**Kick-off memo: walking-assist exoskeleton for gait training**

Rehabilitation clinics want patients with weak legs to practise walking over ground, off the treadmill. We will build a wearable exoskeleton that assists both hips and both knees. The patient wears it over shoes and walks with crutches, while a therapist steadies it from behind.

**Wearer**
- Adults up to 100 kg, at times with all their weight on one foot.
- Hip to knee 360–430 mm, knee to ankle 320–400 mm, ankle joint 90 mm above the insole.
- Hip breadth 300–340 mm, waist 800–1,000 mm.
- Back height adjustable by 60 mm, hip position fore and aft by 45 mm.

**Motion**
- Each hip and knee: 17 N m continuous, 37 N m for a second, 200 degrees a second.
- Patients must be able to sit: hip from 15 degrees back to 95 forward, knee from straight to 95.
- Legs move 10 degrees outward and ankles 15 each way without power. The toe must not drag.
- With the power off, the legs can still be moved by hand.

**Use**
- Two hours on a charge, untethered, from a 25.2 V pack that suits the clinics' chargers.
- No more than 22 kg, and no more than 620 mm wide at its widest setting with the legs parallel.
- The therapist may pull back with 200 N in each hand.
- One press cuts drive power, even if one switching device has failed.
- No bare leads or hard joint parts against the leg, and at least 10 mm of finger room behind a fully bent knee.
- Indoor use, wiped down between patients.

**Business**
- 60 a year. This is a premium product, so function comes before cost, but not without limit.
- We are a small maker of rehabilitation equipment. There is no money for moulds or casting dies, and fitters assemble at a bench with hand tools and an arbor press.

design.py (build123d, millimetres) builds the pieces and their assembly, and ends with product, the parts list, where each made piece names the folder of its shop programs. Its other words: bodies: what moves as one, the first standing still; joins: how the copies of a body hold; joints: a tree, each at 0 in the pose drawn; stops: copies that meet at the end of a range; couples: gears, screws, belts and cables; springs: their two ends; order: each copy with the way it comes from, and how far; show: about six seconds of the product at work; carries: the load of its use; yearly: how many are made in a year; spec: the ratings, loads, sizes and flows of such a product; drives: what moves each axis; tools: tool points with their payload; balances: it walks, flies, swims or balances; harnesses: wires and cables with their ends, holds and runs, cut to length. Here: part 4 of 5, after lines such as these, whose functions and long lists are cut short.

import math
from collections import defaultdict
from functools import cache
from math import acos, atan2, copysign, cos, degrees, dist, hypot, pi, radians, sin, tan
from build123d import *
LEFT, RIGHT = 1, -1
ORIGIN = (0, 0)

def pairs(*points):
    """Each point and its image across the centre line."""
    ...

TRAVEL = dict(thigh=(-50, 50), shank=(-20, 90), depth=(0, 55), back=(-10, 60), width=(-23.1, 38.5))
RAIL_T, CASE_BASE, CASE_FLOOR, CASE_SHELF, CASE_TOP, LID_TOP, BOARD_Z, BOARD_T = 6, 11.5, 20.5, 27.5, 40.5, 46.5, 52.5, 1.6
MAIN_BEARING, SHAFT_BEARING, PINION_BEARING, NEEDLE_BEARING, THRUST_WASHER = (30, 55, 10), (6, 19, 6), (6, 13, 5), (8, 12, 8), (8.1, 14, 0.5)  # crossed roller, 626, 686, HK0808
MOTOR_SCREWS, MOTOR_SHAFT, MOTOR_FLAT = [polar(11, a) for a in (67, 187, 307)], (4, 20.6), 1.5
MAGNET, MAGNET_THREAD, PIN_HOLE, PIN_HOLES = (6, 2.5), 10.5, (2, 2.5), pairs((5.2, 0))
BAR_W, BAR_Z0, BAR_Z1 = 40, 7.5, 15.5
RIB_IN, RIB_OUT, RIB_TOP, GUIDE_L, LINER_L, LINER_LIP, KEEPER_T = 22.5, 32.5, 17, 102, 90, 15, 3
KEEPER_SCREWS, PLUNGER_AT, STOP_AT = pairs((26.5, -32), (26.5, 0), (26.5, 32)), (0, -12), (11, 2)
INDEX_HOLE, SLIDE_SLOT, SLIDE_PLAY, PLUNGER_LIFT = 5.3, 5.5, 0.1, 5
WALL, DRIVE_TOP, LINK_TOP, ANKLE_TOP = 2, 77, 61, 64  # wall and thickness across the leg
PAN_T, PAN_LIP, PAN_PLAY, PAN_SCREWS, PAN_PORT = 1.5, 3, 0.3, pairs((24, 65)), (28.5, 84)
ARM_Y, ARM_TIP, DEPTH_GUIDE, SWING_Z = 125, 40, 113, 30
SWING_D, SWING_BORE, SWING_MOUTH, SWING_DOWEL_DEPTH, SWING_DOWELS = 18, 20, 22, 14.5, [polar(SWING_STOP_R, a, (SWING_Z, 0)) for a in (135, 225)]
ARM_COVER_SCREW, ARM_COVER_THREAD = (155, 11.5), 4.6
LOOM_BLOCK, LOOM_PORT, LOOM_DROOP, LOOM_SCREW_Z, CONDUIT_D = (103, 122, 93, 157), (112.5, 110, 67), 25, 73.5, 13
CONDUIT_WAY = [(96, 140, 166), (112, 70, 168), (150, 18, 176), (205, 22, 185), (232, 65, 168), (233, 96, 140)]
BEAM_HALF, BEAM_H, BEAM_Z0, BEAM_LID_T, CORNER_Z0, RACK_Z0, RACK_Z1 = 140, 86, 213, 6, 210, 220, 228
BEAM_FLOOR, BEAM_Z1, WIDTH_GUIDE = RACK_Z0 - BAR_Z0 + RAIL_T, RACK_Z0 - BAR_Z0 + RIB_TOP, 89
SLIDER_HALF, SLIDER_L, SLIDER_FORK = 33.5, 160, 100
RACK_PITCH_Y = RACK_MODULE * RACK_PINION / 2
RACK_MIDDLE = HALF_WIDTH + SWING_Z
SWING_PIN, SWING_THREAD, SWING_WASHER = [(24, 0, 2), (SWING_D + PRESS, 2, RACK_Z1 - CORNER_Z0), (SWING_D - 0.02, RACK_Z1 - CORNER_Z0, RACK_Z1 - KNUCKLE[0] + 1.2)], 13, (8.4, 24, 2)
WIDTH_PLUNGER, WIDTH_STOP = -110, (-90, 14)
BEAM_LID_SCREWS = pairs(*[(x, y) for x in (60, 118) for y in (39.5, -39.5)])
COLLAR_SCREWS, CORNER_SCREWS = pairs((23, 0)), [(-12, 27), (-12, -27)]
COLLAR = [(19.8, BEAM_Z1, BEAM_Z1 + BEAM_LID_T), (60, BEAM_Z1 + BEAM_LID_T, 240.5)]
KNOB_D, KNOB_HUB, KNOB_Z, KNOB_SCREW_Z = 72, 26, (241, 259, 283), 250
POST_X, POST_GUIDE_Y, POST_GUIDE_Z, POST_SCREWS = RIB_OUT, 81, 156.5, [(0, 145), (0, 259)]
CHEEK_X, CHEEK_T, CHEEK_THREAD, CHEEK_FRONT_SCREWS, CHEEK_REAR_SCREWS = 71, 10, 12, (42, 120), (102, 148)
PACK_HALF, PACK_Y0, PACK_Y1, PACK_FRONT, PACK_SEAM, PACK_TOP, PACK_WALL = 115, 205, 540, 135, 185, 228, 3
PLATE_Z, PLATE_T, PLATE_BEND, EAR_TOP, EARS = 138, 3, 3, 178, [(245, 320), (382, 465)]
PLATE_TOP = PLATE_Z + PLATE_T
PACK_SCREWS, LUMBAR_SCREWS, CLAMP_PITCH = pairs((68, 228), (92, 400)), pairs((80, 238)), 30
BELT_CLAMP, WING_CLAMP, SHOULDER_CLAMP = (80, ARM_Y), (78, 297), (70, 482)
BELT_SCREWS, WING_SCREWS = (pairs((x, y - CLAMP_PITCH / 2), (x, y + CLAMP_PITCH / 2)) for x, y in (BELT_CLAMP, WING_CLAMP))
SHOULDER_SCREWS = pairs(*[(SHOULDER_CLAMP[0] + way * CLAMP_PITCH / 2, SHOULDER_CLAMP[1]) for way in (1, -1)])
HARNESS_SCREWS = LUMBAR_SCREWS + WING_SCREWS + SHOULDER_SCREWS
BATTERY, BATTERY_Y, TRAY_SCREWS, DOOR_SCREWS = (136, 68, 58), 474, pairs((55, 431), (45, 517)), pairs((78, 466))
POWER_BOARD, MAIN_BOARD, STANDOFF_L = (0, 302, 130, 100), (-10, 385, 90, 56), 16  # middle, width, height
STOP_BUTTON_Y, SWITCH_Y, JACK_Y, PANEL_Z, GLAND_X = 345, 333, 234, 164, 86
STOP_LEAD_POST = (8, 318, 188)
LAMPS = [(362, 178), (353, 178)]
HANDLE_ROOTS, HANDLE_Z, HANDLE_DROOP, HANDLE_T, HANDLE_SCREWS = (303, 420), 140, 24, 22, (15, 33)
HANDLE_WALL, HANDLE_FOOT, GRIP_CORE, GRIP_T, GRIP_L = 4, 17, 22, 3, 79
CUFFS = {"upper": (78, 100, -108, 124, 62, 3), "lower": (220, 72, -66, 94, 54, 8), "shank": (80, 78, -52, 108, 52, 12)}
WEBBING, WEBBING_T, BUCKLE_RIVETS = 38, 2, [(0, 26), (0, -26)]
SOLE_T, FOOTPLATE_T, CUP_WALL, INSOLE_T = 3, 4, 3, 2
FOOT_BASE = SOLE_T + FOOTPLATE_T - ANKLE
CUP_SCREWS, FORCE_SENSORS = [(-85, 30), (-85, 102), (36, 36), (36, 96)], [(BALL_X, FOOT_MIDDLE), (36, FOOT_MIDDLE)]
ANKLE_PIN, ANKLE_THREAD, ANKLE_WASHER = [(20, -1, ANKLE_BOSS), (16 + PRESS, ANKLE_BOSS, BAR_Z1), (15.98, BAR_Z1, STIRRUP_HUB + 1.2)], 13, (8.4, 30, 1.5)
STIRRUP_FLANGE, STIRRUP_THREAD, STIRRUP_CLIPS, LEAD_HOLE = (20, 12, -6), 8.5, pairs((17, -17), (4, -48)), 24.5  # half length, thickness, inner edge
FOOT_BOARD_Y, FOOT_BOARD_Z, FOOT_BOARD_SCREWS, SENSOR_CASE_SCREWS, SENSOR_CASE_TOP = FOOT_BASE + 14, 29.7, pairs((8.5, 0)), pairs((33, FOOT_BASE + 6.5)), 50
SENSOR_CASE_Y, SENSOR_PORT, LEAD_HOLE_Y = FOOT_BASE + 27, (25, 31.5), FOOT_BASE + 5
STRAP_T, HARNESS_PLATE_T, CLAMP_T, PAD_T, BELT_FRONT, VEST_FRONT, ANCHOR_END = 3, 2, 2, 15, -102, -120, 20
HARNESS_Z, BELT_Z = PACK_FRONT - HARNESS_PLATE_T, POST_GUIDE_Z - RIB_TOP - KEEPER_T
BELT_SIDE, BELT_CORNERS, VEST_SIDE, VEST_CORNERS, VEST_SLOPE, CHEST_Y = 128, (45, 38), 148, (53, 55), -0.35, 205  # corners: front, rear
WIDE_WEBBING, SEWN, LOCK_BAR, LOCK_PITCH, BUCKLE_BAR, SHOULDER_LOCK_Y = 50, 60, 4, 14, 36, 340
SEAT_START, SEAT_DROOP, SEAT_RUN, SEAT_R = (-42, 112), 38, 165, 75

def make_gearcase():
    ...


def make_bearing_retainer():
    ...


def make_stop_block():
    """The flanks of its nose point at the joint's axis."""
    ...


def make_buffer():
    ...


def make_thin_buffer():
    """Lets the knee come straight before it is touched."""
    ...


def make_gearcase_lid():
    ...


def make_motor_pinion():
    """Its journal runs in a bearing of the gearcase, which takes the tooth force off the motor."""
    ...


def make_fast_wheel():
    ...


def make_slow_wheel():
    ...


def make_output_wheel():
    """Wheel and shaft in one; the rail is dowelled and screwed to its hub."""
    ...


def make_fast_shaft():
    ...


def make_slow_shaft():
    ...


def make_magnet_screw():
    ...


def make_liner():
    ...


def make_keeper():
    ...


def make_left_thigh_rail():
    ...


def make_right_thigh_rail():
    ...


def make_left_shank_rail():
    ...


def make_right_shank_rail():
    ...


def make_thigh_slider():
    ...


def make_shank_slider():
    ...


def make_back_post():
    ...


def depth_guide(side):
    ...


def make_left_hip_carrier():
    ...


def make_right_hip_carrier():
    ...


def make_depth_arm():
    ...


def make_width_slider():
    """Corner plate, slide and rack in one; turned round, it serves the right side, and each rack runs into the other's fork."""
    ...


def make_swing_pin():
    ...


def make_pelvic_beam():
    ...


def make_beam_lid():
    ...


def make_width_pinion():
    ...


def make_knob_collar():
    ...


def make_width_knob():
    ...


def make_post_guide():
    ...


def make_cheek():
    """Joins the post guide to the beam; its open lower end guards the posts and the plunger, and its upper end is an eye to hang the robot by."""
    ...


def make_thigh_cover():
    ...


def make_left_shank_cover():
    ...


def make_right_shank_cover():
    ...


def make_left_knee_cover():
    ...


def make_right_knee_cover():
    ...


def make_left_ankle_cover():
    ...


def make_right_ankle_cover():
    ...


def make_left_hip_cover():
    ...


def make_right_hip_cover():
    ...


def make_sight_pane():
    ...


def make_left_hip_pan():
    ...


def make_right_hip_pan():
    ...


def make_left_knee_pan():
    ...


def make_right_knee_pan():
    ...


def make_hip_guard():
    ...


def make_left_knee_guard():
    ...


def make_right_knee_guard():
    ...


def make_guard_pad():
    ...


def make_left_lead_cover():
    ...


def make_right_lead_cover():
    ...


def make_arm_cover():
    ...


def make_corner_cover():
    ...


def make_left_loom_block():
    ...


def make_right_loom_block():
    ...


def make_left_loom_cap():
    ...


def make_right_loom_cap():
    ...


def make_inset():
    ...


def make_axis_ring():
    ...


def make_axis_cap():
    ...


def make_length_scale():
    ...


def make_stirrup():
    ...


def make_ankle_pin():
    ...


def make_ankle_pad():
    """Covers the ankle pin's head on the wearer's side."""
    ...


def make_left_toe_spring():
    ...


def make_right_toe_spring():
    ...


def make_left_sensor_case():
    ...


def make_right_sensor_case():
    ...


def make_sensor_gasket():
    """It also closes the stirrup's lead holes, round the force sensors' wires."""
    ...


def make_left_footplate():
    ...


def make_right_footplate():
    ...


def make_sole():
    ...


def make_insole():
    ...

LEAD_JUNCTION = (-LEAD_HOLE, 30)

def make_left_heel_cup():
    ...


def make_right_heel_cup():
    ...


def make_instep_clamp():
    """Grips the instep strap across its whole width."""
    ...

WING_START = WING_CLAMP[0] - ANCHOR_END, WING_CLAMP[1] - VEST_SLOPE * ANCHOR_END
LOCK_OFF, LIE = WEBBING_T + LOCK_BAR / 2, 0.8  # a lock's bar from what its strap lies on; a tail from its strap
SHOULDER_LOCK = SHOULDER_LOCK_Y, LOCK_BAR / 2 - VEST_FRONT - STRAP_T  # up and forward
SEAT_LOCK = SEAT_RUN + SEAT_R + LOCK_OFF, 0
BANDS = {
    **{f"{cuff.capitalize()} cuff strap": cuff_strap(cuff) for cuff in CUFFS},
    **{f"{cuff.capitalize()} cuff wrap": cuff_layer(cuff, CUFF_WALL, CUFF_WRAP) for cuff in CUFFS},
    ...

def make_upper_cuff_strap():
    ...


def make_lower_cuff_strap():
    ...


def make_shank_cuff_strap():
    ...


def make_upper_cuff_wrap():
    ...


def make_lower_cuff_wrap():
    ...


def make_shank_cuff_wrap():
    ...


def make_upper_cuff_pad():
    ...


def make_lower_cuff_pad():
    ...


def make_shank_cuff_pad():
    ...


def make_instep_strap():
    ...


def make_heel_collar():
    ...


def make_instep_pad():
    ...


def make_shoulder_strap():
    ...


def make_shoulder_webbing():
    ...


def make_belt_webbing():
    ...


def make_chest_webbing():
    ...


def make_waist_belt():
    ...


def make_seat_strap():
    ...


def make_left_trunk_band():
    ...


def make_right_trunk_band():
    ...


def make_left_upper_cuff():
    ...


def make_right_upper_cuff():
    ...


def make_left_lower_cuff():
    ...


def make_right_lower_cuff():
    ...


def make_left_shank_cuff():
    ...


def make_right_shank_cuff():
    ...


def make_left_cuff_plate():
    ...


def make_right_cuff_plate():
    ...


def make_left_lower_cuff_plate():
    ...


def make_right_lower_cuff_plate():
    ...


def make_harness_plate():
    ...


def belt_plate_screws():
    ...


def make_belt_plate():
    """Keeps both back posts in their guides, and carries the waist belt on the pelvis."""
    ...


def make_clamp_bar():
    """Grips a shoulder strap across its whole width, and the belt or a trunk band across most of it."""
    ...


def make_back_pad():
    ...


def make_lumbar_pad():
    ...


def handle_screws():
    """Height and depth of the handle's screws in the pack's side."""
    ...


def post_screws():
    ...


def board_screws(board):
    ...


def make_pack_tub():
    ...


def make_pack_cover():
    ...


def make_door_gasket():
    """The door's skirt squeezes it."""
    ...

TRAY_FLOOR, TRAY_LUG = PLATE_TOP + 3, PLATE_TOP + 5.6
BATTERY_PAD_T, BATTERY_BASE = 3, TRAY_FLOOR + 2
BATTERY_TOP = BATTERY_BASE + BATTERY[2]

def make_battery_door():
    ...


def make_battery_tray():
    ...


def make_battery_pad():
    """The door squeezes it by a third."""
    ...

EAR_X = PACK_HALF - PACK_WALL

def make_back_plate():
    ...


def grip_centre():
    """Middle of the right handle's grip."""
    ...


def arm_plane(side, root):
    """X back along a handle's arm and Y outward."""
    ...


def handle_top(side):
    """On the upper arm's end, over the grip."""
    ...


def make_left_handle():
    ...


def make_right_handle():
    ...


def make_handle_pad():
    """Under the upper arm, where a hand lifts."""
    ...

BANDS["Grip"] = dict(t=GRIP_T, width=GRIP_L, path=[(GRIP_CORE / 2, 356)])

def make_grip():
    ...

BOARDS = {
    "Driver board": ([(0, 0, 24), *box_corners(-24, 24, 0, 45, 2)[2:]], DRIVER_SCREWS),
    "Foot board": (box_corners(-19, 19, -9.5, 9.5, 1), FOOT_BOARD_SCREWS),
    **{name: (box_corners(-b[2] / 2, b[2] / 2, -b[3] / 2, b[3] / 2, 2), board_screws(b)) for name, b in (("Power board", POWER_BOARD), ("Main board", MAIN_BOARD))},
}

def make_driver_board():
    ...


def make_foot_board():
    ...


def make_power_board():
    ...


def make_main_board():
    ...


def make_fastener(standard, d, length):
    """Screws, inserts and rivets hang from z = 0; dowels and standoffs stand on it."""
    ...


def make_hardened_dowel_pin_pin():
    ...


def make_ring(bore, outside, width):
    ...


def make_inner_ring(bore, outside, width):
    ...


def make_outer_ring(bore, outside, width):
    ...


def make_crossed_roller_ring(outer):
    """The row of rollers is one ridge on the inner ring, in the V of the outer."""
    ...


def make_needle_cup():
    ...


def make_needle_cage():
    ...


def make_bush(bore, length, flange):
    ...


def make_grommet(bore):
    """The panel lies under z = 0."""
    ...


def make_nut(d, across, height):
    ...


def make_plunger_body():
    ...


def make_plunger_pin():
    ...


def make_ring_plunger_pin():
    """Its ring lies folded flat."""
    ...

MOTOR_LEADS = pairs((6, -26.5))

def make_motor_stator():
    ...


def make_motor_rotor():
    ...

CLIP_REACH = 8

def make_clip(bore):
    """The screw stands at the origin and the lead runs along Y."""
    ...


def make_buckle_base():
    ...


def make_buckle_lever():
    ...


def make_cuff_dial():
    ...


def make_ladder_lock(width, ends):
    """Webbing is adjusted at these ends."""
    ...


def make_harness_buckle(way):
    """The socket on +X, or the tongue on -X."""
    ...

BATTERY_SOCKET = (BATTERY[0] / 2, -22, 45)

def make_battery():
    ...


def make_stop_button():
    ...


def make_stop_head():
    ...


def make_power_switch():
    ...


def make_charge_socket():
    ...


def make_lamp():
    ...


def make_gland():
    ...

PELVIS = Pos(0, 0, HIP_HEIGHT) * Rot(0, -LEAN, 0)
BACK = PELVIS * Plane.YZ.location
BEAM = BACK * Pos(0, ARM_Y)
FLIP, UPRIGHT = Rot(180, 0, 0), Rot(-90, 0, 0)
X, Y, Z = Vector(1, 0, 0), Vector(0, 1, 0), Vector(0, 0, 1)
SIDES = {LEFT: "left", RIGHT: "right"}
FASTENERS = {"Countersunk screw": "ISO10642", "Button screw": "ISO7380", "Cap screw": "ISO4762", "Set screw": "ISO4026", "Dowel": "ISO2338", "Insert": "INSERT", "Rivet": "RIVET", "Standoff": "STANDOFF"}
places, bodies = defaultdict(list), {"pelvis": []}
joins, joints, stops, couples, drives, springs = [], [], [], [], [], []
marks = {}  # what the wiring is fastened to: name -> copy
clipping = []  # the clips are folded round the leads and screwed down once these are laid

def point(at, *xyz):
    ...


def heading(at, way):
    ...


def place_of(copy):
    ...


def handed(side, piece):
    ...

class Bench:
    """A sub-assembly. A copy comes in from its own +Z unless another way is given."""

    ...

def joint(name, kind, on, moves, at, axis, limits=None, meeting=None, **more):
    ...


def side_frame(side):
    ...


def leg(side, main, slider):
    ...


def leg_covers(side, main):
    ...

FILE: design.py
def pelvis(main):
    beam = main.put("Pelvic beam", BEAM)
    main.put("Pinion bush", BEAM * Pos(0, 0, BEAM_FLOOR), press=beam)
    for x in (CHEEK_X, -CHEEK_X):
        main.put("Cheek", PELVIS * Plane.XZ.offset(x).location, -X)
    main.many("Countersunk screw M5x16", BACK, pairs(*[(CHEEK_X, y) for y in CHEEK_REAR_SCREWS]), BEAM_FLOOR)

    at = BACK * Pos(0, POST_GUIDE_Y, POST_GUIDE_Z) * Rot(0, 180, 0)
    posts = Bench("back posts", "pelvis")
    posts.put("Post guide", at)
    for x in (-POST_X, POST_X):
        posts.liners(at * Pos(x, 0))
    posts.put("Belt plate", BACK, -Z)
    posts.many("Countersunk screw M4x10", BACK, belt_plate_screws(), BELT_Z, FLIP)
    for x in (-POST_X, POST_X):
        post = posts.put("Back post", at * Pos(x, 0), Y, 140, "backpack")
    posts.put("Button screw M5x12", at * Pos(-POST_X, 0) * Pos(*STOP_AT) * FLIP)
    posts.adjuster("back height", TRAVEL["back"], at * Pos(POST_X, 0), "pelvis", "backpack", Y, post, kind="Plunger")
    main.mount(posts, at)
    main.many("Button screw M5x16", at, pairs(*[(CHEEK_X, y - POST_GUIDE_Y) for y in CHEEK_FRONT_SCREWS]), RAIL_T)

    for x in (WIDTH_GUIDE, -WIDTH_GUIDE):
        main.liners(BEAM * Pos(x, 0, RACK_Z0 - BAR_Z0) * Rot(0, 0, 90), SLIDER_HALF - BAR_W / 2)
    racks = {}
    for side, s in SIDES.items():
        corner, at = Bench(f"{s} width slider", f"{s} corner"), BEAM * Rot(0, 0, 90 - 90 * side) * Pos(-RACK_MIDDLE, 0)
        racks[side] = corner.put("Width slider", at)
        corner.put("Swing pin", at * Pos(0, 0, RACK_Z1) * FLIP, -Z, 60, press=racks[side])
        main.mount(corner, at, -X, 200)
    pinion = main.put("Width pinion", BEAM * Rot(0, 0, 270), body="width knob")
    lid_top = BEAM_Z1 + BEAM_LID_T
    main.put("Beam lid", BEAM, travel=50)
    main.many("Button screw M4x16", BEAM, BEAM_LID_SCREWS, lid_top)
    collar = Bench("knob collar", "pelvis")
    housing = collar.put("Knob collar", BEAM)
    collar.put("Collar bush", BEAM * Pos(0, 0, BEAM_Z1) * FLIP, press=housing)
    main.mount(collar, BEAM, travel=50)
    main.many("Countersunk screw M4x10", BEAM, COLLAR_SCREWS, COLLAR[1][2])
    knob, hub = Bench("width knob", "width knob"), BEAM * Pos(0, -KNOB_HUB / 2, KNOB_SCREW_Z) * Rot(90, 0, 0)
    wheel = knob.put("Width knob", BEAM * Rot(0, 0, 270))
    knob.put("Insert M4x6", hub * Pos(0, 0, -0.5), press=wheel)
    main.mount(knob, BEAM)
    main.put("Set screw M4x8", hub, travel=15, body="width knob")
    main.plunger("width", BEAM * Pos(WIDTH_PLUNGER, 0, lid_top), "Plunger")
    feed = radians(RACK_PITCH_Y)
    joint("width", "hinge", "pelvis", "width knob", BEAM * Pos(0, 0, RACK_Z1), Z, [round(d / feed, 1) for d in TRAVEL["width"]], after={"width lock": PLUNGER_LIFT}, holds_by=[bodies["width pin"][0], racks[LEFT]])
    for side, s in SIDES.items():
        screw = main.put("Button screw M5x10", BEAM * Pos(side * WIDTH_STOP[0], side * WIDTH_STOP[1], lid_top))
        joint(f"{s} width", "slide", "pelvis", f"{s} corner", BEAM * Pos(side * WIDTH_STOP[0], 0, (RACK_Z0 + RACK_Z1) / 2), -side * X, TRAVEL["width"], [screw, racks[side]], after={"width lock": PLUNGER_LIFT})
        couples.append({"follows": f"{s} width", "drive": "width", "ratio": feed, "between": [racks[side], pinion]})
    return racks


def backpack(main):
    pack = Bench("backpack", "backpack")
    tub = pack.put("Pack tub", BACK)
    chassis = Bench("back plate", "backpack")
    plate = marks["back plate"] = chassis.put("Back plate", BACK)
    for board in (POWER_BOARD, MAIN_BOARD):
        chassis.many(f"Standoff M3x{STANDOFF_L}", BACK * Pos(*board[:2]), board_screws(board), PLATE_Z, press=plate)
    chassis.many("Standoff M5x6", BACK, HARNESS_SCREWS, PLATE_Z, press=plate)
    chassis.many("Standoff M4x6", BACK, TRAY_SCREWS, PLATE_Z, press=plate)
    pack.mount(chassis, BACK, travel=60)
    for side in SIDES:
        wall, inward = BACK * Plane.YZ.location, Rot() if side == LEFT else FLIP
        grab = Bench(f"{SIDES[side]} handle", "backpack")
        frame = grab.put(handed(side, "handle"), BACK)
        grab.many("Insert M5x8", wall, handle_screws(), -side * PACK_HALF, inward, press=frame)
        x, y, z = grip_centre()
        grab.put("Insert M5x8", BACK * handle_top(side), press=frame)
        grab.put("Button screw M5x10", BACK * handle_top(side))
        grab.put("Grip", BACK * Pos(-side * x, y, z) * UPRIGHT * Rot(0, 0, 180) * Pos(0, -(GRIP_CORE + GRIP_T) / 2), "wound", glue=frame)
        grab.put("Handle pad", BACK * arm_plane(side, HANDLE_ROOTS[1]).location * Pos(0, 0, side * (HANDLE_T + GRIP_T) / 2), side * Z, 5, glue=frame)
        pack.mount(grab, BACK, -side * X)
        pack.many("Button screw M5x16", wall, handle_screws(), -side * (EAR_X - PLATE_T), inward)
        mouth = BACK * Pos(-side * GLAND_X, PACK_Y0, PANEL_Z) * Rot(90, 0, 0)
        marks[f"{SIDES[side]} gland"] = pack.put("Gland", mouth)
        pack.put("Gland nut", mouth * Pos(0, 0, -PACK_WALL) * FLIP, travel=8)
    panel = BACK * Plane.YZ.offset(PACK_HALF).location
    pack.put("Power switch", panel * Pos(SWITCH_Y, PANEL_Z) * Rot(0, 0, 90), snap=tub)
    pack.put("Charge socket", panel * Pos(JACK_Y, PANEL_Z))
    pack.put("Socket nut", panel * Pos(JACK_Y, PANEL_Z, -PACK_WALL) * FLIP)
    pack.many("Lamp", BACK * Plane.YZ.location, LAMPS, 1 - EAR_X, FLIP, glue=tub)
    pack.steps[-1]["from"] = heading(BACK, X)
    for piece, board in (("Power board", POWER_BOARD), ("Main board", MAIN_BOARD)):
        at = BACK * Pos(*board[:2], PLATE_Z + STANDOFF_L)
        pack.put(piece, at, travel=50)
        pack.many("Button screw M3x6", at, board_screws(board), BOARD_T)
    tray = Bench("battery tray", "backpack")
    cradle = tray.put("Battery tray", BACK)
    tray.many("Insert M4x6", BACK, DOOR_SCREWS, BATTERY_TOP, press=cradle)
    tray.put("Battery pad", BACK * Pos(0, BATTERY_Y, TRAY_FLOOR), travel=70, glue=cradle)
    pack.mount(tray, BACK, travel=50)
    pack.many("Button screw M4x8", BACK, TRAY_SCREWS, TRAY_LUG)
    pack.put("Battery", BACK * Pos(0, BATTERY_Y, BATTERY_BASE), travel=70)
    main.mount(pack, BACK, Y, 170)
    main.many("Button screw M6x10", BACK, post_screws(), PLATE_Z, FLIP, body="backpack")
    for side, s in SIDES.items():
        slide = side_frame(side) * depth_guide(side)
        marks["before wiring"] = main.put("Arm cover", slide, travel=60, body=f"{s} hip arm")
        for way in (1, -1):
            main.put("Button screw M3x6", slide * Pos(way * (RIB_OUT + 0.1 + WALL), ARM_COVER_SCREW[0] - DEPTH_GUIDE, ARM_COVER_SCREW[1]) * Rot(0, 90 * way, 0), travel=15, body=f"{s} hip arm")


def close_pack(main):
    shell = Bench("pack cover", "backpack")
    dome_copy = shell.put("Pack cover", BACK)
    shell.many("Insert M4x6", BACK, PACK_SCREWS, PLATE_TOP, FLIP, press=dome_copy)
    shell.put("Door gasket", BACK, glue=dome_copy)
    button = BACK * Pos(0, STOP_BUTTON_Y, PACK_TOP)
    shell.step([shell.copy("Stop button", button), shell.copy("Stop head", button, "stop head")], button)
    shell.put("Stop button nut", button * Pos(0, 0, -PACK_WALL) * FLIP)
    post = BACK * Pos(STOP_LEAD_POST) * Rot(0, 180, 0)
    shell.put("Insert M3x6", post, press=dome_copy)
    marks["stop lead"] = shell.put("Lead clip 4", post)
    shell.put("Button screw M3x6", post * Pos(0, 0, 2))
    joint("stop", "slide", "backpack", "stop head", button, -Z, (0, 4))
    main.mount(shell, BACK, travel=200)
    main.many("Countersunk screw M4x12", BACK, PACK_SCREWS, PACK_FRONT, FLIP, body="backpack")
    main.put("Battery door", BACK, body="backpack")
    main.many("Button screw M4x10", BACK, DOOR_SCREWS, BATTERY_TOP + 4, body="backpack")


def close_front(bench, webbing, front, height, sides):
    """The buckle, and the webbing that is sewn to the left and the right side."""
    level = PELVIS * Pos(0, 0, height)
    at = level * Pos(front - LOCK_OFF, 0) * Rot(0, 0, 90)
    halves = [bench.copy(f"Harness buckle {half}", at) for half in ("tongue", "socket")]
    bench.step(halves, at, Y)
    for turn, side, half in zip((FLIP, Rot()), sides, halves):
        bench.put(webbing, level * turn * BANDS[webbing]["start"], "threaded", sew=side, tie=half)


def clamp_bars(main, place, face, turn, body):
    main.many("Clamp bar", BACK, pairs(place), face - STRAP_T, FLIP * Rot(0, 0, turn), 10, body)


def dress(main):
    waist = Bench("waist belt", "pelvis")
    belt = waist.put("Waist belt", PELVIS * Pos(0, 0, ARM_Y) * BANDS["Waist belt"]["start"])
    waist.put("Lumbar pad", BEAM * Pos(0, 0, BELT_Z - STRAP_T - PAD_T), -Z, glue=belt)
    close_front(waist, "Belt webbing", BELT_FRONT, ARM_Y, [belt, belt])
    sling = PELVIS * Pos(SEAT_START[0], 0, SEAT_START[1]) * Rot(0, SEAT_DROOP, 0)
    lock = waist.put(f"Ladder lock {WEBBING}", sling * Pos(SEAT_LOCK) * Rot(0, 0, -90), Y)
    for turn in (Rot(), FLIP):
        waist.put("Seat strap", sling * turn * BANDS["Seat strap"]["start"], "threaded", sew=belt, tie=lock)
    main.mount(waist, BACK, -Z, 20)
    clamp_bars(main, BELT_CLAMP, BELT_Z, 90, "pelvis")
    main.many("Button screw M5x14", BACK, BELT_SCREWS, BELT_Z - STRAP_T - CLAMP_T, FLIP, 20)
    for x, y in BELT_SCREWS:
        nut = main.copy("Nut M5", BACK * Pos(x, y, BELT_Z + KEEPER_T))
        main.steps.append({"put": [nut], "path": [[6.2 * v for v in heading(BACK, Z)], [copysign(25, x) * v for v in heading(BACK, X)]]})

    vest = Bench("vest", "backpack")
    plate = vest.put("Harness plate", BACK)
    vest.put("Back pad", BACK * Pos(0, 0, HARNESS_Z - PAD_T), -Z, glue=plate)
    bands = [vest.put(handed(side, "trunk band"), PELVIS * Pos(HARNESS_Z - STRAP_T / 2, -side * WING_START[0], WING_START[1]) * Rot(0, 0, -90 * side), "wound") for side in SIDES]
    close_front(vest, "Chest webbing", VEST_FRONT, CHEST_Y, bands)
    for side, band in zip(SIDES, bands):
        at = PELVIS * Plane((0, -side * SHOULDER_CLAMP[0], 0), x_dir=Z, z_dir=-Y).location
        lock = vest.put(f"Ladder lock {WIDE_WEBBING}", at * Pos(SHOULDER_LOCK), Y)
        vest.put("Shoulder strap", at * BANDS["Shoulder strap"]["start"], "threaded", tie=lock)
        vest.put("Shoulder webbing", at * Pos(SHOULDER_LOCK) * BANDS["Shoulder webbing"]["start"], "threaded", sew=band, tie=lock)
    main.mount(vest, BACK, -Z, 20)
    clamp_bars(main, WING_CLAMP, HARNESS_Z, 90, "backpack")
    clamp_bars(main, SHOULDER_CLAMP, HARNESS_Z, 0, "backpack")
    main.many("Button screw M5x16", BACK, WING_SCREWS + SHOULDER_SCREWS, HARNESS_Z - STRAP_T - CLAMP_T, FLIP, 20, "backpack")
    main.many("Button screw M5x12", BACK, LUMBAR_SCREWS, HARNESS_Z, FLIP, 15, "backpack")


line = Bench("exoskeleton", "pelvis")
for leg_side, rack in pelvis(line).items():
    leg(leg_side, line, rack)
backpack(line)
line.steps += clipping
for leg_side in SIDES:
    leg_covers(leg_side, line)
close_pack(line)
dress(line)



LINK_NETS = "+5V GND CANH CANL VSENSE ENABLE DSENSE ARM RUNNING"
SENSOR_NETS, STOP_NETS = "+5V GND HALL1 HALL2 HALL3 ENCA ENCB", "VSTOP STOPA STOPB STOPC"


def plug(board, ref, **more):
    return {"board": board, "ref": ref, **more}


def terminal(copy, by, xyz, out, row=X, **more):
    at = place_of(copy)
    return {"on": copy, "by": by, "at": point(at, *xyz), "out": heading(at, out), "row": heading(at, row), **more}


def clipped(mark):
    at, bore = place_of(marks[mark]), int(marks[mark].removeprefix("Lead clip ")[0])
    return {"by": marks[mark], "at": point(at, CLIP_REACH, 0, bore / 2 + 1), "along": heading(at, Y), "after": marks[mark]}


def led(at, side, *points):
    return [point(at, side * x, y, z) for x, y, z in points]


def strands(nets, size, amps, colours, pins=None, a="a", b="b"):
    nets = nets.split()
    return [[net, f"{a}.{k + 1}", f"{b}.{pin}", f"{size} silicone {colour}", amps] for k, (net, colour, pin) in enumerate(zip(nets, colours.split(), pins or range(1, len(nets) + 1)))]


def bus(supply, amps):
    """Two wires a pole, and a twisted pair for CAN."""
    wires = [[net, f"a.{pin}", f"b.{pin}", f"AWG20 PTFE flex {colour}", amps / 2] for net, colour, pins in (("GND", "black", (1, 2)), (supply, "red", (4, 5))) for pin in pins]
    pair = {"kind": "2x0.08 twisted pair robot cable", "d": 1.6, "from": "a", "to": "b", "cores": [["CANH", "6", "6", "yellow", 0.05], ["CANL", "3", "3", "green", 0.05]]}
    return {"wires": wires, "cables": [pair]}


def lead(name, after, a, b, way, wires, cover="twisted"):
    return {"name": name, "after": after, "ends": {"a": a, "b": b}, "runs": [{"via": ["a", *way, "b"], **({"cover": cover} if cover else {})}], "wires": wires}


def motor_leads(name):
    at, motor, board, after = place_of(marks[f"{name} case"]), *(marks[f"{name} {part}"] for part in ("motor", "board", "closed"))
    phases, sensors = (terminal(motor, "lead", (*xy, 6), Z, pitch=pitch) for xy, pitch in zip(MOTOR_LEADS, (2, 1.1)))
    return [
        lead(f"{name} phases", after, phases, plug(board, "J3"), [93, *led(at, 1, (4, 46, 65), (1, 25, 67), (0, -2, 69), (0, -11, 63))], strands("PHC PHB PHA", "AWG22", 3.2, "white black red"), None),
        lead(f"{name} motor sensors", after, sensors, plug(board, "J4"), [38, *led(at, 1, (-6, 51, 65), (-7, 44, 70))], strands(SENSOR_NETS, "AWG28", 0.05, "green blue yellow brown grey white violet"), None),
    ]


def leg_leads(side):
    s, root = SIDES[side], side_frame(side)
    hip, thigh, knee, shank, ankle, sole, gland = (place_of(marks[f"{s} {name}"]) for name in ("hip case", "thigh rail", "knee case", "shank rail", "shank slider", "foot", "gland"))
    flat, (front, rear) = sole * Pos(0, FOOT_BASE) * UPRIGHT, ("J1", "J2")[::side]
    to_socket, down_the_side = [(-29, 75, 52), (-23, 57, 58), (-18, 40, 59)], [(25, 61, 58), (29, 78, 50), (29, 84, 30)]
    round_the_hub = [(-22, 20, -3), (-30, 8, -4), (-29, -10, -4), (-22, -28, -4), (-10, -52, -4)]
    junction = point(flat, side * LEAD_JUNCTION[0], LEAD_JUNCTION[1] - 3, 1)
    sealed = {kind: {"by": "glue", "on": marks[f"{s} {kind} grommet"], "at": led(at, side, (*PAN_PORT, CASE_BASE))[0], "along": heading(at, Z)} for kind, at in (("hip", hip), ("knee", knee))}  # silicone
    tails = {}
    for name, (x, y) in zip(("toe", "heel"), FORCE_SENSORS):
        way = Vector(side * (LEAD_JUNCTION[0] - x), LEAD_JUNCTION[1] - y).normalized()
        tails[name] = terminal(marks[f"{s} foot {name}"], "lead", 12.5 * way + Z, way, way.cross(Z), pitch=1)
    return [
        {
            "name": f"{s} supply", "after": marks["before wiring"],
            "ends": {"a": plug("Power board-1", "J2" if side == LEFT else "J3", fitted_in_place=True), "b": plug(marks[f"{s} hip board"], front, keyed="both bus sockets are alike")},
            "holds": {
                "gland": {"by": marks[f"{s} gland"], "at": point(gland, 0, 0, 9), "along": heading(gland, Z)},
                "block": {"by": marks[f"{s} loom block"], "at": led(root, side, LOOM_PORT)[0], "along": heading(root, (-side, tan(radians(LOOM_DROOP)), 0)), "after": marks[f"{s} loom cap"]},
                "in": clipped(f"{s} hip in"),
            },
            "runs": [
                {"via": ["a", 100, *led(BACK, -side, (92, 270, 161), (92, 245, 163)), "gland"], "cover": "twisted"},
                {"via": ["gland", 380, *led(BACK, -side, *CONDUIT_WAY), "block"], "cover": "conduit 10"},
                {"via": ["block", 100, *led(root, side, (80, 122, 59), (55, 114, 51)), "in"], "cover": "twisted"},
                {"via": ["in", 82, *led(hip, side, *to_socket), "b"], "cover": "twisted"},
            ],
            **bus(f"V{s.upper()}>VM", 10),
        },
        {
            "name": f"{s} thigh", "after": marks["before wiring"],
            "ends": {"a": plug(marks[f"{s} hip board"], rear, keyed="both bus sockets are alike", fitted_in_place=True), "b": plug(marks[f"{s} knee board"], front)},
            "holds": {"pan": sealed["hip"], "out": clipped(f"{s} hip out"), "rail": clipped(f"{s} thigh in"), "in": clipped(f"{s} knee in")},
            "runs": [
                {"via": ["a", 100, *led(hip, side, (18, 42, 60), *down_the_side), "pan"], "cover": "twisted"},
                {"via": ["pan", 62, *led(hip, side, (27, 80, 0), (20, 71, -3.5), (6, 60, -3.5)), "out"], "cover": "twisted"},
                {"via": ["out", 90, *led(hip, side, (2, 28, -3), (10, 10, -3)), *led(thigh, side, (7, -10, -3), (-5, -24, -3)), "rail"], "cover": "braid"},
                {"via": ["rail", 346, *led(thigh, side, (-13, -51, -3.5), (-7, -59, -3.5), (0, -62, 3), (8, -74, 23), (24, -110, 38), (-24, -165, 42), (16, -222, 44), (-22, -275, 47)), "in"], "cover": "braid"},
                {"via": ["in", 82, *led(knee, side, *to_socket), "b"], "cover": "twisted"},
            ],
            **bus("VM", 7),
        },
        {
            "name": f"{s} shank", "after": marks["before wiring"],
            "ends": {"a": plug(marks[f"{s} knee board"], "J5", fitted_in_place=True), "b": plug(marks[f"{s} foot board"], "J1", fitted_in_place=True)},
            "holds": {"pan": sealed["knee"], "out": clipped(f"{s} knee out"), "rail": clipped(f"{s} shank in"), "ankle": clipped(f"{s} ankle out"), "in": clipped(f"{s} foot in"), "waist": clipped(f"{s} foot waist")},
            "runs": [
                ["a", 109, *led(knee, side, (14, 42, 69), *down_the_side, (*PAN_PORT, 15)), "pan"],
                {"via": ["pan", 22, *led(knee, side, (*PAN_PORT, 8), (27, 79, 4)), "out"], "cover": "braid"},
                {"via": ["out", 146, *led(knee, side, (47, 45, -1), (51, 15, -4), (30, -8, -4), (4, -3, -4)), "rail"], "cover": "braid"},
                {"via": ["rail", 446, *led(shank, side, *round_the_hub, (0, -62, 3), (6, -70, 22), (24, -98, 36), (-24, -140, 40), (22, -182, 40), (-14, -222, 40), (20, -260, 34)), "ankle"], "cover": "braid"},
                {"via": ["ankle", 72, *led(ankle, side, (28, 22, 26), (33, 2, 32)), "in"], "cover": "braid"},
                {"via": ["in", 36, "waist"], "cover": "braid"},
                ["waist", 48, *led(sole, side, *[(SENSOR_PORT[0], SENSOR_CASE_Y + y, SENSOR_PORT[1]) for y in (3, -4)], (29, FOOT_BOARD_Y + 2, 34)), "b"],
            ],
            "wires": strands("+3V3 GND TOE HEEL", "AWG28", 0.01, "red black white yellow"),
        },
        {
            "name": f"{s} foot sensors", "after": marks[f"{s} foot heel"],
            "ends": {**tails, "b": plug(marks[f"{s} foot board"], "J2", fitted_in_place=True)},
            "holds": {"join": {"by": "glue", "on": f"{handed(side, 'footplate')}-1", "at": junction, "along": heading(flat, -Y)}},
            "runs": [["toe", 102, "join"], ["heel", 67, "join"], ["join", 85, *led(sole, side, (-LEAD_HOLE, FOOT_BASE + 2, 0), (-LEAD_HOLE, LEAD_HOLE_Y, 22), (-LEAD_HOLE, LEAD_HOLE_Y, 32), (-29, FOOT_BOARD_Y - 3, 39)), "b"]],
            "wires": strands("+3V3 TOEIN", "AWG30", 0.001, "red white", (1, 4), "toe") + strands("+3V3 HEELIN", "AWG30", 0.001, "red yellow", (2, 5), "heel"),
        },
        *motor_leads(f"{s} hip"),
        *motor_leads(f"{s} knee"),
    ]


def pack_lead(name, end, ref, length, points, wires, cover="twisted"):
    return lead(name, "Battery-1", end, plug("Power board-1", ref), [length, *led(BACK, 1, *points)], wires, cover)


# Rails
#   VBAT, 25.2 V (29.4 full), 10 Ah: battery, XT60, 20 A time-lag fuse, main transistor worked by the rocker switch. Charging: 29.4 V 2 A through a 3 A fuse and a diode.
#   VDRIVE, 25.2 V, 6.1 A a leg at rated power and 14 A for a second: a relay and a transistor in series, each opened by its own contact of the stop button.
#     The relay stays off until the controller arms it again. A 10 A time-lag fuse for each leg; a brake chopper holds the rail under 31 V.
#   VSTOP, 25.2 V, 0.04 A: through its own 0.5 A fuse to the stop button and the relay's coil.
#   +5V, 0.5 A: converter on the power board, for the main board (3.3 V there) and one lamp; the other lamp shows VDRIVE.
#   Each driver board makes its own 5 V (Hall sensors, motor encoder) and 3.3 V (controller, joint encoder, foot board).
# Loads
#   Hip motors, 3.2 A, 7 A for a second: hip driver (8 A), by "supply" and "phases". Knee motors: knee driver, by "thigh" and "phases". No brakes, no fans.
#   Hall sensors and motor encoders: J4 of each driver (pull-up, filter and Schmitt input), by "motor sensors". Joint encoders: on the drivers. Inertial sensor: on the main board.
#   Force sensors: foot board, by "foot sensors", and on to J5 of the knee driver by "shank". CAN runs with the supply from knee to knee, and is ended at both.
harnesses = [
    *leg_leads(LEFT),
    *leg_leads(RIGHT),
    pack_lead("battery", terminal("Battery-1", "XT60", BATTERY_SOCKET, X, Z), "J1", 140, [(98, 440, 190), (76, 416, 186), (50, 394, 168)], strands("GND VBAT", "AWG12", 20, "black red"), None),
    pack_lead("switch", terminal("Power switch-1", "spade 4.8", (0, 0, -17), -Z, pitch=7), "J4", 65, [(72, 330, 176), (61, 318, 182)], strands("ON GND", "AWG22", 0.01, "orange black")),
    {
        "name": "stop", "after": "Battery-1",
        "ends": {"a": terminal("Stop button-1", "solder", (0, 0, -34), -Z, Y, pitch=3.5), "b": plug("Power board-1", "J5")},
        "holds": {"post": clipped("stop lead")},
        "runs": [["a", 40, *led(BACK, 1, (0, 335, 178)), "post"], {"via": ["post", 110, *led(BACK, 1, (4, 290, 190), (22, 282, 198), (31, 303, 192)), "b"], "cover": "braid"}],
        "wires": strands(STOP_NETS, "AWG24", 0.04, "red orange yellow white"),
    },
    pack_lead("charge", terminal("Charge socket-1", "solder", (0, 0, -13), -Z, pitch=4), "J6", 110, [(84, 245, 178), (60, 285, 190)], strands("CHARGE GND", "AWG20", 2, "red black")),
    pack_lead("link", plug("Main board-1", "J1"), "J7", 68, [(-31, 367, 183), (-32, 345, 183)], strands(LINK_NETS, "AWG26", 0.45, "red black yellow green white blue grey orange violet"), None),
    {
        "name": "lamps", "after": "Battery-1",
        "ends": {"on": terminal("Lamp-1", "solder", (0, 0, -4), -Z, pitch=2.5), "drives": terminal("Lamp-2", "solder", (0, 0, -4), -Z, pitch=2.5), "b": plug("Power board-1", "J8")},
        "runs": [[lamp, 80, *led(BACK, 1, (-88, y - 3, 180), (-64, 336, 182)), "b"] for lamp, (y, _) in zip(("on", "drives"), LAMPS)],
        "wires": strands("LAMP1 GND", "AWG26", 0.005, "red black", (1, 2), "on") + strands("LAMP2 GND", "AWG26", 0.005, "orange black", (4, 5), "drives"),
    },
]


def copies(piece, shape):
    return [at * shape for at in places[piece]]


if __name__ == "__main__":
    assembly = Compound(children=[
        *copies("Pelvic beam", make_pelvic_beam()),  # Pelvic beam
        *copies("Pinion bush", make_bush(8, 5.5, 15)),  # Pinion bush
        *copies("Cheek", make_cheek()),  # Cheek
        *copies("Countersunk screw M5x16", make_fastener("ISO10642", 5, 16)),  # Countersunk screw M5x16
        *copies("Post guide", make_post_guide()),  # Post guide
        *copies("Liner", make_liner()),  # Liner
        *copies("Belt plate", make_belt_plate()),  # Belt plate
        *copies("Keeper", make_keeper()),  # Keeper
        *copies("Countersunk screw M4x10", make_fastener("ISO10642", 4, 10)),  # Countersunk screw M4x10
        *copies("Back post", make_back_post()),  # Back post
        *copies("Button screw M5x12", make_fastener("ISO7380", 5, 12)),  # Button screw M5x12
        *copies("Plunger body", make_plunger_body()),  # Plunger body
        *copies("Plunger pin", make_plunger_pin()),  # Plunger pin
        *copies("Ring plunger body", make_plunger_body()),  # Ring plunger body
        *copies("Ring plunger pin", make_ring_plunger_pin()),  # Ring plunger pin
        *copies("Button screw M5x16", make_fastener("ISO7380", 5, 16)),  # Button screw M5x16
        *copies("Width slider", make_width_slider()),  # Width slider
        *copies("Width pinion", make_width_pinion()),  # Width pinion
        *copies("Beam lid", make_beam_lid()),  # Beam lid
        *copies("Button screw M4x16", make_fastener("ISO7380", 4, 16)),  # Button screw M4x16
        *copies("Knob collar", make_knob_collar()),  # Knob collar
        *copies("Collar bush", make_bush(12, 12, 20)),  # Collar bush
        *copies("Width knob", make_width_knob()),  # Width knob
        *copies("Insert M4x6", make_fastener("INSERT", 4, 6)),  # Insert M4x6
        *copies("Set screw M4x8", make_fastener("ISO4026", 4, 8)),  # Set screw M4x8
        *copies("Button screw M5x10", make_fastener("ISO7380", 5, 10)),  # Button screw M5x10
        *copies("Depth arm", make_depth_arm()),  # Depth arm
        *copies("Swing bush", make_bush(SWING_D, 12, 26)),  # Swing bush
        *copies("Stop pin 8x20", make_hardened_dowel_pin_pin()),  # Stop pin 8x20
        *copies("Swing pin", make_swing_pin()),  # Swing pin
        *copies("Swing washer", make_ring(*SWING_WASHER)),  # Swing washer
        *copies("Left hip carrier", make_left_hip_carrier()),  # Left hip carrier
        *copies("Left loom block", make_left_loom_block()),  # Left loom block
        *copies("Gearcase", make_gearcase()),  # Gearcase
        *copies("Main bearing outer ring", make_crossed_roller_ring(outer=True)),  # Main bearing outer ring
        *copies("Main bearing inner ring", make_crossed_roller_ring(outer=False)),  # Main bearing inner ring
        *copies("Bearing retainer", make_bearing_retainer()),  # Bearing retainer
        *copies("Countersunk screw M3x8", make_fastener("ISO10642", 3, 8)),  # Countersunk screw M3x8
        *copies("Needle cup", make_needle_cup()),  # Needle cup
        *copies("Needle cage", make_needle_cage()),  # Needle cage
        *copies("Thrust washer", make_ring(*THRUST_WASHER)),  # Thrust washer
        *copies("Shaft bearing outer ring", make_outer_ring(*SHAFT_BEARING)),  # Shaft bearing outer ring
        *copies("Shaft bearing inner ring", make_inner_ring(*SHAFT_BEARING)),  # Shaft bearing inner ring
        *copies("Stop block", make_stop_block()),  # Stop block
        *copies("Buffer", make_buffer()),  # Buffer
        *copies("Thin buffer", make_thin_buffer()),  # Thin buffer
        *copies("Countersunk screw M4x20", make_fastener("ISO10642", 4, 20)),  # Countersunk screw M4x20
        *copies("Left hip pan", make_left_hip_pan()),  # Left hip pan
        *copies("Right hip pan", make_right_hip_pan()),  # Right hip pan
        *copies("Left knee pan", make_left_knee_pan()),  # Left knee pan
        *copies("Right knee pan", make_right_knee_pan()),  # Right knee pan
        *copies("Grommet 3", make_grommet(3)),  # Grommet 3
        *copies("Grommet 4", make_grommet(4)),  # Grommet 4
        *copies("Button screw M3x12", make_fastener("ISO7380", 3, 12)),  # Button screw M3x12
        *copies("Output wheel", make_output_wheel()),  # Output wheel
        *copies("Fast shaft", make_fast_shaft()),  # Fast shaft
        *copies("Fast wheel", make_fast_wheel()),  # Fast wheel
        *copies("Slow shaft", make_slow_shaft()),  # Slow shaft
        *copies("Slow wheel", make_slow_wheel()),  # Slow wheel
        *copies("Motor stator", make_motor_stator()),  # Motor stator
        *copies("Motor rotor", make_motor_rotor()),  # Motor rotor
        *copies("Motor pinion", make_motor_pinion()),  # Motor pinion
        *copies("Gearcase lid", make_gearcase_lid()),  # Gearcase lid
        *copies("Pinion bearing outer ring", make_outer_ring(*PINION_BEARING)),  # Pinion bearing outer ring
        *copies("Pinion bearing inner ring", make_inner_ring(*PINION_BEARING)),  # Pinion bearing inner ring
        *copies("Countersunk screw M3x10", make_fastener("ISO10642", 3, 10)),  # Countersunk screw M3x10
        *copies("Dowel 4x10", make_fastener("ISO2338", 4, 10)),  # Dowel 4x10
        *copies("Cap screw M3x14", make_fastener("ISO4762", 3, 14)),  # Cap screw M3x14
        *copies("Lead clip 4", make_clip(4)),  # Lead clip 4
        *copies("Magnet screw", make_magnet_screw()),  # Magnet screw
        *copies("Encoder magnet", make_ring(0, *MAGNET)),  # Encoder magnet
        *copies("Thermal pad", make_ring(0, 8, 1)),  # Thermal pad
        *copies("Driver board", make_driver_board()),  # Driver board
        *copies("Button screw M3x6", make_fastener("ISO7380", 3, 6)),  # Button screw M3x6
        *copies("Countersunk screw M5x25", make_fastener("ISO10642", 5, 25)),  # Countersunk screw M5x25
        *copies("Left thigh rail", make_left_thigh_rail()),  # Left thigh rail
        *copies("Right thigh rail", make_right_thigh_rail()),  # Right thigh rail
        *copies("Thigh slider", make_thigh_slider()),  # Thigh slider
        *copies("Lead clip 3", make_clip(3)),  # Lead clip 3
        *copies("Left shank rail", make_left_shank_rail()),  # Left shank rail
        *copies("Right shank rail", make_right_shank_rail()),  # Right shank rail
        *copies("Shank slider", make_shank_slider()),  # Shank slider
        *copies("Stirrup", make_stirrup()),  # Stirrup
        *copies("Ankle bush", make_bush(16, 12, 24)),  # Ankle bush
        *copies("Dowel 5x16", make_fastener("ISO2338", 5, 16)),  # Dowel 5x16
        *copies("Dowel 6x16", make_fastener("ISO2338", 6, 16)),  # Dowel 6x16
        *copies("Dowel 6x45", make_fastener("ISO2338", 6, 45)),  # Dowel 6x45
        *copies("Foot board", make_foot_board()),  # Foot board
        *copies("Left footplate", make_left_footplate()),  # Left footplate
        *copies("Countersunk screw M4x12", make_fastener("ISO10642", 4, 12)),  # Countersunk screw M4x12
        *copies("Force sensor", make_ring(0, 25, CUP_WALL + 0.6)),  # Force sensor
        *copies("Sole", make_sole()),  # Sole
        *copies("Left heel cup", make_left_heel_cup()),  # Left heel cup
        *copies("Instep strap", make_instep_strap()),  # Instep strap
        *copies("Buckle base", make_buckle_base()),  # Buckle base
        *copies("Buckle lever", make_buckle_lever()),  # Buckle lever
        *copies("Rivet 3x5", make_fastener("RIVET", 3, 5)),  # Rivet 3x5
        *copies("Instep clamp", make_instep_clamp()),  # Instep clamp
        *copies("Heel collar", make_heel_collar()),  # Heel collar
        *copies("Instep pad", make_instep_pad()),  # Instep pad
        *copies("Countersunk screw M4x8", make_fastener("ISO10642", 4, 8)),  # Countersunk screw M4x8
        *copies("Insole", make_insole()),  # Insole
        *copies("Left toe spring", make_left_toe_spring()),  # Left toe spring
        *copies("Right toe spring", make_right_toe_spring()),  # Right toe spring
        *copies("Ankle pin", make_ankle_pin()),  # Ankle pin
        *copies("Ankle pad", make_ankle_pad()),  # Ankle pad
        *copies("Ankle washer", make_ring(*ANKLE_WASHER)),  # Ankle washer
        *copies("Button screw M8x12", make_fastener("ISO7380", 8, 12)),  # Button screw M8x12
        *copies("Right hip carrier", make_right_hip_carrier()),  # Right hip carrier
        *copies("Right loom block", make_right_loom_block()),  # Right loom block
        *copies("Left loom cap", make_left_loom_cap()),  # Left loom cap
        *copies("Right loom cap", make_right_loom_cap()),  # Right loom cap
        *copies("Right footplate", make_right_footplate()),  # Right footplate
        *copies("Right heel cup", make_right_heel_cup()),  # Right heel cup
        *copies("Pack tub", make_pack_tub()),  # Pack tub
        *copies("Back plate", make_back_plate()),  # Back plate
        *copies("Standoff M3x16", make_fastener("STANDOFF", 3, 16)),  # Standoff M3x16
        *copies("Standoff M5x6", make_fastener("STANDOFF", 5, 6)),  # Standoff M5x6
        *copies("Standoff M4x6", make_fastener("STANDOFF", 4, 6)),  # Standoff M4x6
        *copies("Left handle", make_left_handle()),  # Left handle
        *copies("Insert M5x8", make_fastener("INSERT", 5, 8)),  # Insert M5x8
        *copies("Grip", make_grip()),  # Grip
        *copies("Handle pad", make_handle_pad()),  # Handle pad
        *copies("Gland", make_gland()),  # Gland
        *copies("Gland nut", make_nut(16, 19, 4)),  # Gland nut
        *copies("Right handle", make_right_handle()),  # Right handle
        *copies("Stop button", make_stop_button()),  # Stop button
        *copies("Stop head", make_stop_head()),  # Stop head
        *copies("Stop button nut", make_nut(16, 19, 4)),  # Stop button nut
        *copies("Power switch", make_power_switch()),  # Power switch
        *copies("Charge socket", make_charge_socket()),  # Charge socket
        *copies("Socket nut", make_nut(8, 13, 4)),  # Socket nut
        *copies("Lamp", make_lamp()),  # Lamp
        *copies("Power board", make_power_board()),  # Power board

        *copies("Main board", make_main_board()),  # Main board
        *copies("Battery tray", make_battery_tray()),  # Battery tray
        *copies("Battery pad", make_battery_pad()),  # Battery pad
        *copies("Button screw M4x8", make_fastener("ISO7380", 4, 8)),  # Button screw M4x8
        *copies("Battery", make_battery()),  # Battery
        *copies("Button screw M6x10", make_fastener("ISO7380", 6, 10)),  # Button screw M6x10
        *copies("Arm cover", make_arm_cover()),  # Arm cover
        *copies("Corner cover", make_corner_cover()),  # Corner cover
        *copies("Button screw M3x8", make_fastener("ISO7380", 3, 8)),  # Button screw M3x8
        *copies("Left hip cover", make_left_hip_cover()),  # Left hip cover
        *copies("Insert M3x6", make_fastener("INSERT", 3, 6)),  # Insert M3x6
        *copies("Inset", make_inset()),  # Inset
        *copies("Axis ring", make_axis_ring()),  # Axis ring
        *copies("Axis cap", make_axis_cap()),  # Axis cap
        *copies("Sight pane", make_sight_pane()),  # Sight pane
        *copies("Countersunk screw M3x40", make_fastener("ISO10642", 3, 40)),  # Countersunk screw M3x40
        *copies("Cap screw M4x65", make_fastener("ISO4762", 4, 65)),  # Cap screw M4x65
        *copies("Left knee cover", make_left_knee_cover()),  # Left knee cover
        *copies("Length scale", make_length_scale()),  # Length scale
        *copies("Left sensor case", make_left_sensor_case()),  # Left sensor case
        *copies("Right sensor case", make_right_sensor_case()),  # Right sensor case
        *copies("Sensor gasket", make_sensor_gasket()),  # Sensor gasket
        *copies("Button screw M3x30", make_fastener("ISO7380", 3, 30)),  # Button screw M3x30
        *copies("Left ankle cover", make_left_ankle_cover()),  # Left ankle cover
        *copies("Countersunk screw M3x12", make_fastener("ISO10642", 3, 12)),  # Countersunk screw M3x12
        *copies("Thigh cover", make_thigh_cover()),  # Thigh cover
        *copies("Left upper cuff", make_left_upper_cuff()),  # Left upper cuff
        *copies("Rivet 3x8", make_fastener("RIVET", 3, 8)),  # Rivet 3x8
        *copies("Left cuff plate", make_left_cuff_plate()),  # Left cuff plate
        *copies("Right cuff plate", make_right_cuff_plate()),  # Right cuff plate
        *copies("Left lower cuff plate", make_left_lower_cuff_plate()),  # Left lower cuff plate
        *copies("Right lower cuff plate", make_right_lower_cuff_plate()),  # Right lower cuff plate
        *copies("Hip guard", make_hip_guard()),  # Hip guard
        *copies("Left knee guard", make_left_knee_guard()),  # Left knee guard
        *copies("Right knee guard", make_right_knee_guard()),  # Right knee guard
        *copies("Left lead cover", make_left_lead_cover()),  # Left lead cover
        *copies("Right lead cover", make_right_lead_cover()),  # Right lead cover
        *copies("Guard pad", make_guard_pad()),  # Guard pad
        *copies("Countersunk screw M3x16", make_fastener("ISO10642", 3, 16)),  # Countersunk screw M3x16
        *copies("Upper cuff wrap", make_upper_cuff_wrap()),  # Upper cuff wrap
        *copies("Upper cuff pad", make_upper_cuff_pad()),  # Upper cuff pad
        *copies("Upper cuff strap", make_upper_cuff_strap()),  # Upper cuff strap
        *copies("Left lower cuff", make_left_lower_cuff()),  # Left lower cuff
        *copies("Lower cuff wrap", make_lower_cuff_wrap()),  # Lower cuff wrap
        *copies("Lower cuff pad", make_lower_cuff_pad()),  # Lower cuff pad
        *copies("Lower cuff strap", make_lower_cuff_strap()),  # Lower cuff strap
        *copies("Left shank cover", make_left_shank_cover()),  # Left shank cover
        *copies("Right shank cover", make_right_shank_cover()),  # Right shank cover
        *copies("Left shank cuff", make_left_shank_cuff()),  # Left shank cuff
        *copies("Cuff dial", make_cuff_dial()),  # Cuff dial
        *copies("Shank cuff wrap", make_shank_cuff_wrap()),  # Shank cuff wrap
        *copies("Shank cuff pad", make_shank_cuff_pad()),  # Shank cuff pad
        *copies("Shank cuff strap", make_shank_cuff_strap()),  # Shank cuff strap
        *copies("Right hip cover", make_right_hip_cover()),  # Right hip cover
        *copies("Right knee cover", make_right_knee_cover()),  # Right knee cover
        *copies("Right ankle cover", make_right_ankle_cover()),  # Right ankle cover
        *copies("Right upper cuff", make_right_upper_cuff()),  # Right upper cuff
        *copies("Right lower cuff", make_right_lower_cuff()),  # Right lower cuff
        *copies("Right shank cuff", make_right_shank_cuff()),  # Right shank cuff
        *copies("Pack cover", make_pack_cover()),  # Pack cover
        *copies("Door gasket", make_door_gasket()),  # Door gasket
        *copies("Battery door", make_battery_door()),  # Battery door
        *copies("Button screw M4x10", make_fastener("ISO7380", 4, 10)),  # Button screw M4x10
        *copies("Harness plate", make_harness_plate()),  # Harness plate
        *copies("Back pad", make_back_pad()),  # Back pad
        *copies("Waist belt", make_waist_belt()),  # Waist belt
        *copies("Lumbar pad", make_lumbar_pad()),  # Lumbar pad
        *copies("Harness buckle tongue", make_harness_buckle(-1)),  # Harness buckle tongue
        *copies("Harness buckle socket", make_harness_buckle(1)),  # Harness buckle socket
        *copies("Belt webbing", make_belt_webbing()),  # Belt webbing
        *copies("Chest webbing", make_chest_webbing()),  # Chest webbing
        *copies("Ladder lock 38", make_ladder_lock(WEBBING, (-1, 1))),  # Ladder lock 38
        *copies("Ladder lock 50", make_ladder_lock(WIDE_WEBBING, (-1,))),  # Ladder lock 50
        *copies("Seat strap", make_seat_strap()),  # Seat strap
        *copies("Left trunk band", make_left_trunk_band()),  # Left trunk band
        *copies("Right trunk band", make_right_trunk_band()),  # Right trunk band
        *copies("Shoulder strap", make_shoulder_strap()),  # Shoulder strap
        *copies("Shoulder webbing", make_shoulder_webbing()),  # Shoulder webbing
        *copies("Clamp bar", make_clamp_bar()),  # Clamp bar
        *copies("Button screw M5x14", make_fastener("ISO7380", 5, 14)),  # Button screw M5x14
        *copies("Nut M5", make_nut(5, 8, 4.7)),  # Nut M5
    ])

ALLOY, STRONG, SHEET, NYLON, GEAR_STEEL = "aluminium 6061-T6", "aluminium 7075-T6", "aluminium 5052-H32", "PA12", "case-hardening steel 16MnCr5"
BLACK, WHITE = "#1d1e21 anodised", "white paint"


def both(*names):
    return [handed(side, name) for name in names for side in SIDES]


MADE = [
    (STRONG, BLACK, ["Gearcase", "Gearcase lid", "Bearing retainer", "Stop block", "Clamp bar", "Instep clamp", "Thigh slider", "Shank slider", "Back post", "Depth arm", "Width slider", "Stirrup", *both("hip carrier", "thigh rail", "shank rail", "footplate")]),
    (ALLOY, BLACK, ["Keeper", "Pelvic beam", "Post guide", "Cheek", "Harness plate", "Belt plate", *both("cuff plate", "lower cuff plate")]),
    (ALLOY, "aluminium", ["Knob collar", "Beam lid"]),
    (SHEET, "aluminium", ["Back plate"]),
    (GEAR_STEEL, "ground steel", ["Motor pinion", "Fast wheel", "Slow wheel", "Output wheel", "Fast shaft", "Slow shaft"]),
    ("alloy steel 42CrMo4", "blackened steel", ["Ankle pin", "Swing pin"]),
    ("spring steel", "steel", both("toe spring")),
    ("stainless steel 303", "stainless steel", ["Magnet screw", "Width pinion"]),
    ("acetal (POM)", "white plastic", ["Liner"]),
    (NYLON, WHITE, ["Thigh cover", "Arm cover", "Corner cover", "Pack cover", "Battery door", *both("hip cover", "knee cover", "shank cover", "ankle cover", "handle")]),
    (NYLON, "#2e3038 paint", ["Pack tub"]),
    (NYLON, "black plastic", ["Width knob", "Battery tray", "Hip guard", *both("hip pan", "knee pan", "knee guard", "lead cover", "sensor case", "loom block", "loom cap", "heel cup", "upper cuff", "lower cuff", "shank cuff")]),
    ("acrylic", "#26272c plastic", ["Inset", "Axis cap", "Length scale", "Sight pane"]),  # smoked
    ("acrylic", "white plastic", ["Axis ring"]),
    ("FR4", "green", list(BOARDS)),
    ("TPU", "black rubber", ["Buffer", "Thin buffer"]),  # 64 Shore D; the thin one must be harder
    ("rubber NBR", "black rubber", ["Sole", "Insole", "Grip", "Handle pad"]),
    ("fabric", "black fabric", [*[f"{cuff.capitalize()} cuff {part}" for cuff in CUFFS for part in ("strap", "wrap")], "Instep strap", "Heel collar", "Shoulder strap", "Seat strap", "Waist belt", "Belt webbing", "Chest webbing", "Shoulder webbing", *both("trunk band")]),  # coated with polyurethane
    ("foam", "black fabric", ["Upper cuff pad", "Lower cuff pad", "Shank cuff pad", "Instep pad", "Guard pad", "Ankle pad", "Back pad", "Lumbar pad"]),  # sold laminated with jersey that is coated with polyurethane
    ("foam", "black rubber", ["Battery pad", "Door gasket", "Sensor gasket"]),  # closed cells
]


def unit(name, material, finish, grams, *threads):
    """A bought part; each thread is male or not, diameter, pitch, from z, to z, and its place if off the axis."""
    listed = [{"male": male, "d": d, "pitch": pitch, "from": [*(at or ORIGIN), z0], "to": [*(at or ORIGIN), z1]} for male, d, pitch, z0, z1, *at in threads]
    return {"bought": name, "material": material, "finish": finish, "grams": grams, **({"threads": listed} if listed else {})}


MOTOR = "flat brushless motor 45 mm, 70 W, 24 V, 0.13 N m, with flatted shaft, Hall sensors and 1024-line incremental encoder"
PLUNGER, RING_PLUNGER = (f"short index plunger M10x1, pin 5, travel 5, sprung, with {pull}" for pull in ("knob and rest position", "folding pull ring"))
BUCKLE, HARNESS_BUCKLE = "rivet-on cam buckle for 38 mm webbing", "quick release buckle for 50 mm webbing, adjustable at both ends, 9 kN"
STOP_BUTTON = "latching mushroom stop switch M16x1, twist release, two normally closed contacts, 30 V DC 3 A"
CROSSED_ROLLER, NEEDLE_UNIT = "crossed roller bearing 30 x 55 x 10, split outer ring, 8.36 kN", "needle roller bush HK 0808, open at both ends"
BOUGHT = {
    **{piece: {"bought": f"{FASTENERS[kind]} {size}"} for piece in places for kind, _, size in [piece.rpartition(" ")] if kind in FASTENERS},
    "Cap screw M4x65": {"bought": "ISO4762 M4x65", "finish": "blackened steel"},
    **{f"{kind} bearing {ring} ring": {"bought": f"BEARING {number}"} for kind, number in (("Pinion", 686), ("Shaft", 626)) for ring in ("inner", "outer")},
    **{f"Main bearing {ring} ring": unit(CROSSED_ROLLER, "bearing steel", "ground steel", grams) for ring, grams in (("inner", 49.3), ("outer", 70.7))},  # sealed; it bears a tilt of 176 N m
    "Needle cup": unit(NEEDLE_UNIT, "case-hardened sheet steel", "bright steel", 1.49),
    "Needle cage": unit(NEEDLE_UNIT, "bearing steel 100Cr6 needles in a steel cage", "bright steel", 1.22),
    **{f"Lead clip {bore}": unit(f"nylon P-clip {bore} mm, 8 wide, M3", "PA6", "black plastic", 0.4) for bore in (3, 4)},
    # A dab of silicone seals each lead in its grommet
    **{f"Grommet {bore}": unit(f"rubber grommet for a {bore + 2} mm hole, {bore + 2} x {bore}, 1.5 mm panel", "rubber", "black rubber", grams) | {"flexible": True} for bore, grams in ((3, 0.19), (4, 0.23))},
    "Stop pin 8x20": unit("hardened dowel pin 8 m6 x 20, steel, ISO 8734", "hardened steel, 60 HRC", "ground steel", 7.89),
    "Thrust washer": unit("hardened thrust washer 8.1 x 14 x 0.5", "spring steel", "steel", 0.4),
    "Ankle washer": unit("large or penny washer M8, 30 x 1.5, zinc steel", "mild steel", "zinc steel", 7.67),
    "Nut M5": {"bought": "ISO4032 M5"},
    "Encoder magnet": {"bought": "MAGNET 6x2.5"},  # magnetised across its diameter
    "Lamp": {"bought": "LED 3", "finish": "red plastic"},
    "Charge socket": {"bought": "JACK 5.5x2.1"},
    "Socket nut": {"bought": "ISO4035 M8x1"},
    "Power switch": unit("snap-in rocker switch 19 x 13, 30 V DC 6 A", "PA6", "black plastic", 5),  # rocker and body in one
    "Stop button": unit(STOP_BUTTON, "PA6", "black plastic", 10, (True, 16, 1, -9.5, -0.5)),
    "Stop head": unit(STOP_BUTTON, "PA6", "red plastic", 6),
    "Stop button nut": unit("panel nut M16x1", "PA6", "grey plastic", 1.5, (False, 16, 1, 0, 4)),
    "Gland": unit("conduit gland M16x1.5 for 13 mm conduit", "PA6", "black plastic", 5, (True, 16, 1.5, 0, -8)),
    "Gland nut": unit("gland lock nut M16x1.5", "PA6", "black plastic", 1.5, (False, 16, 1.5, 0, 4)),
    "Motor stator": unit(MOTOR, "steel", "aluminium", 85, *[(False, 3, 0.5, 0, 5, *at) for at in MOTOR_SCREWS]),
    "Motor rotor": unit(MOTOR, "steel", "zinc steel", 56),
    "Plunger body": unit(PLUNGER, "steel", "blackened steel", 6, (True, 10, 1, 0, -7)),
    "Plunger pin": unit(PLUNGER, "steel", "black plastic", 7),
    "Ring plunger body": unit(RING_PLUNGER, "steel", "blackened steel", 6, (True, 10, 1, 0, -7)),
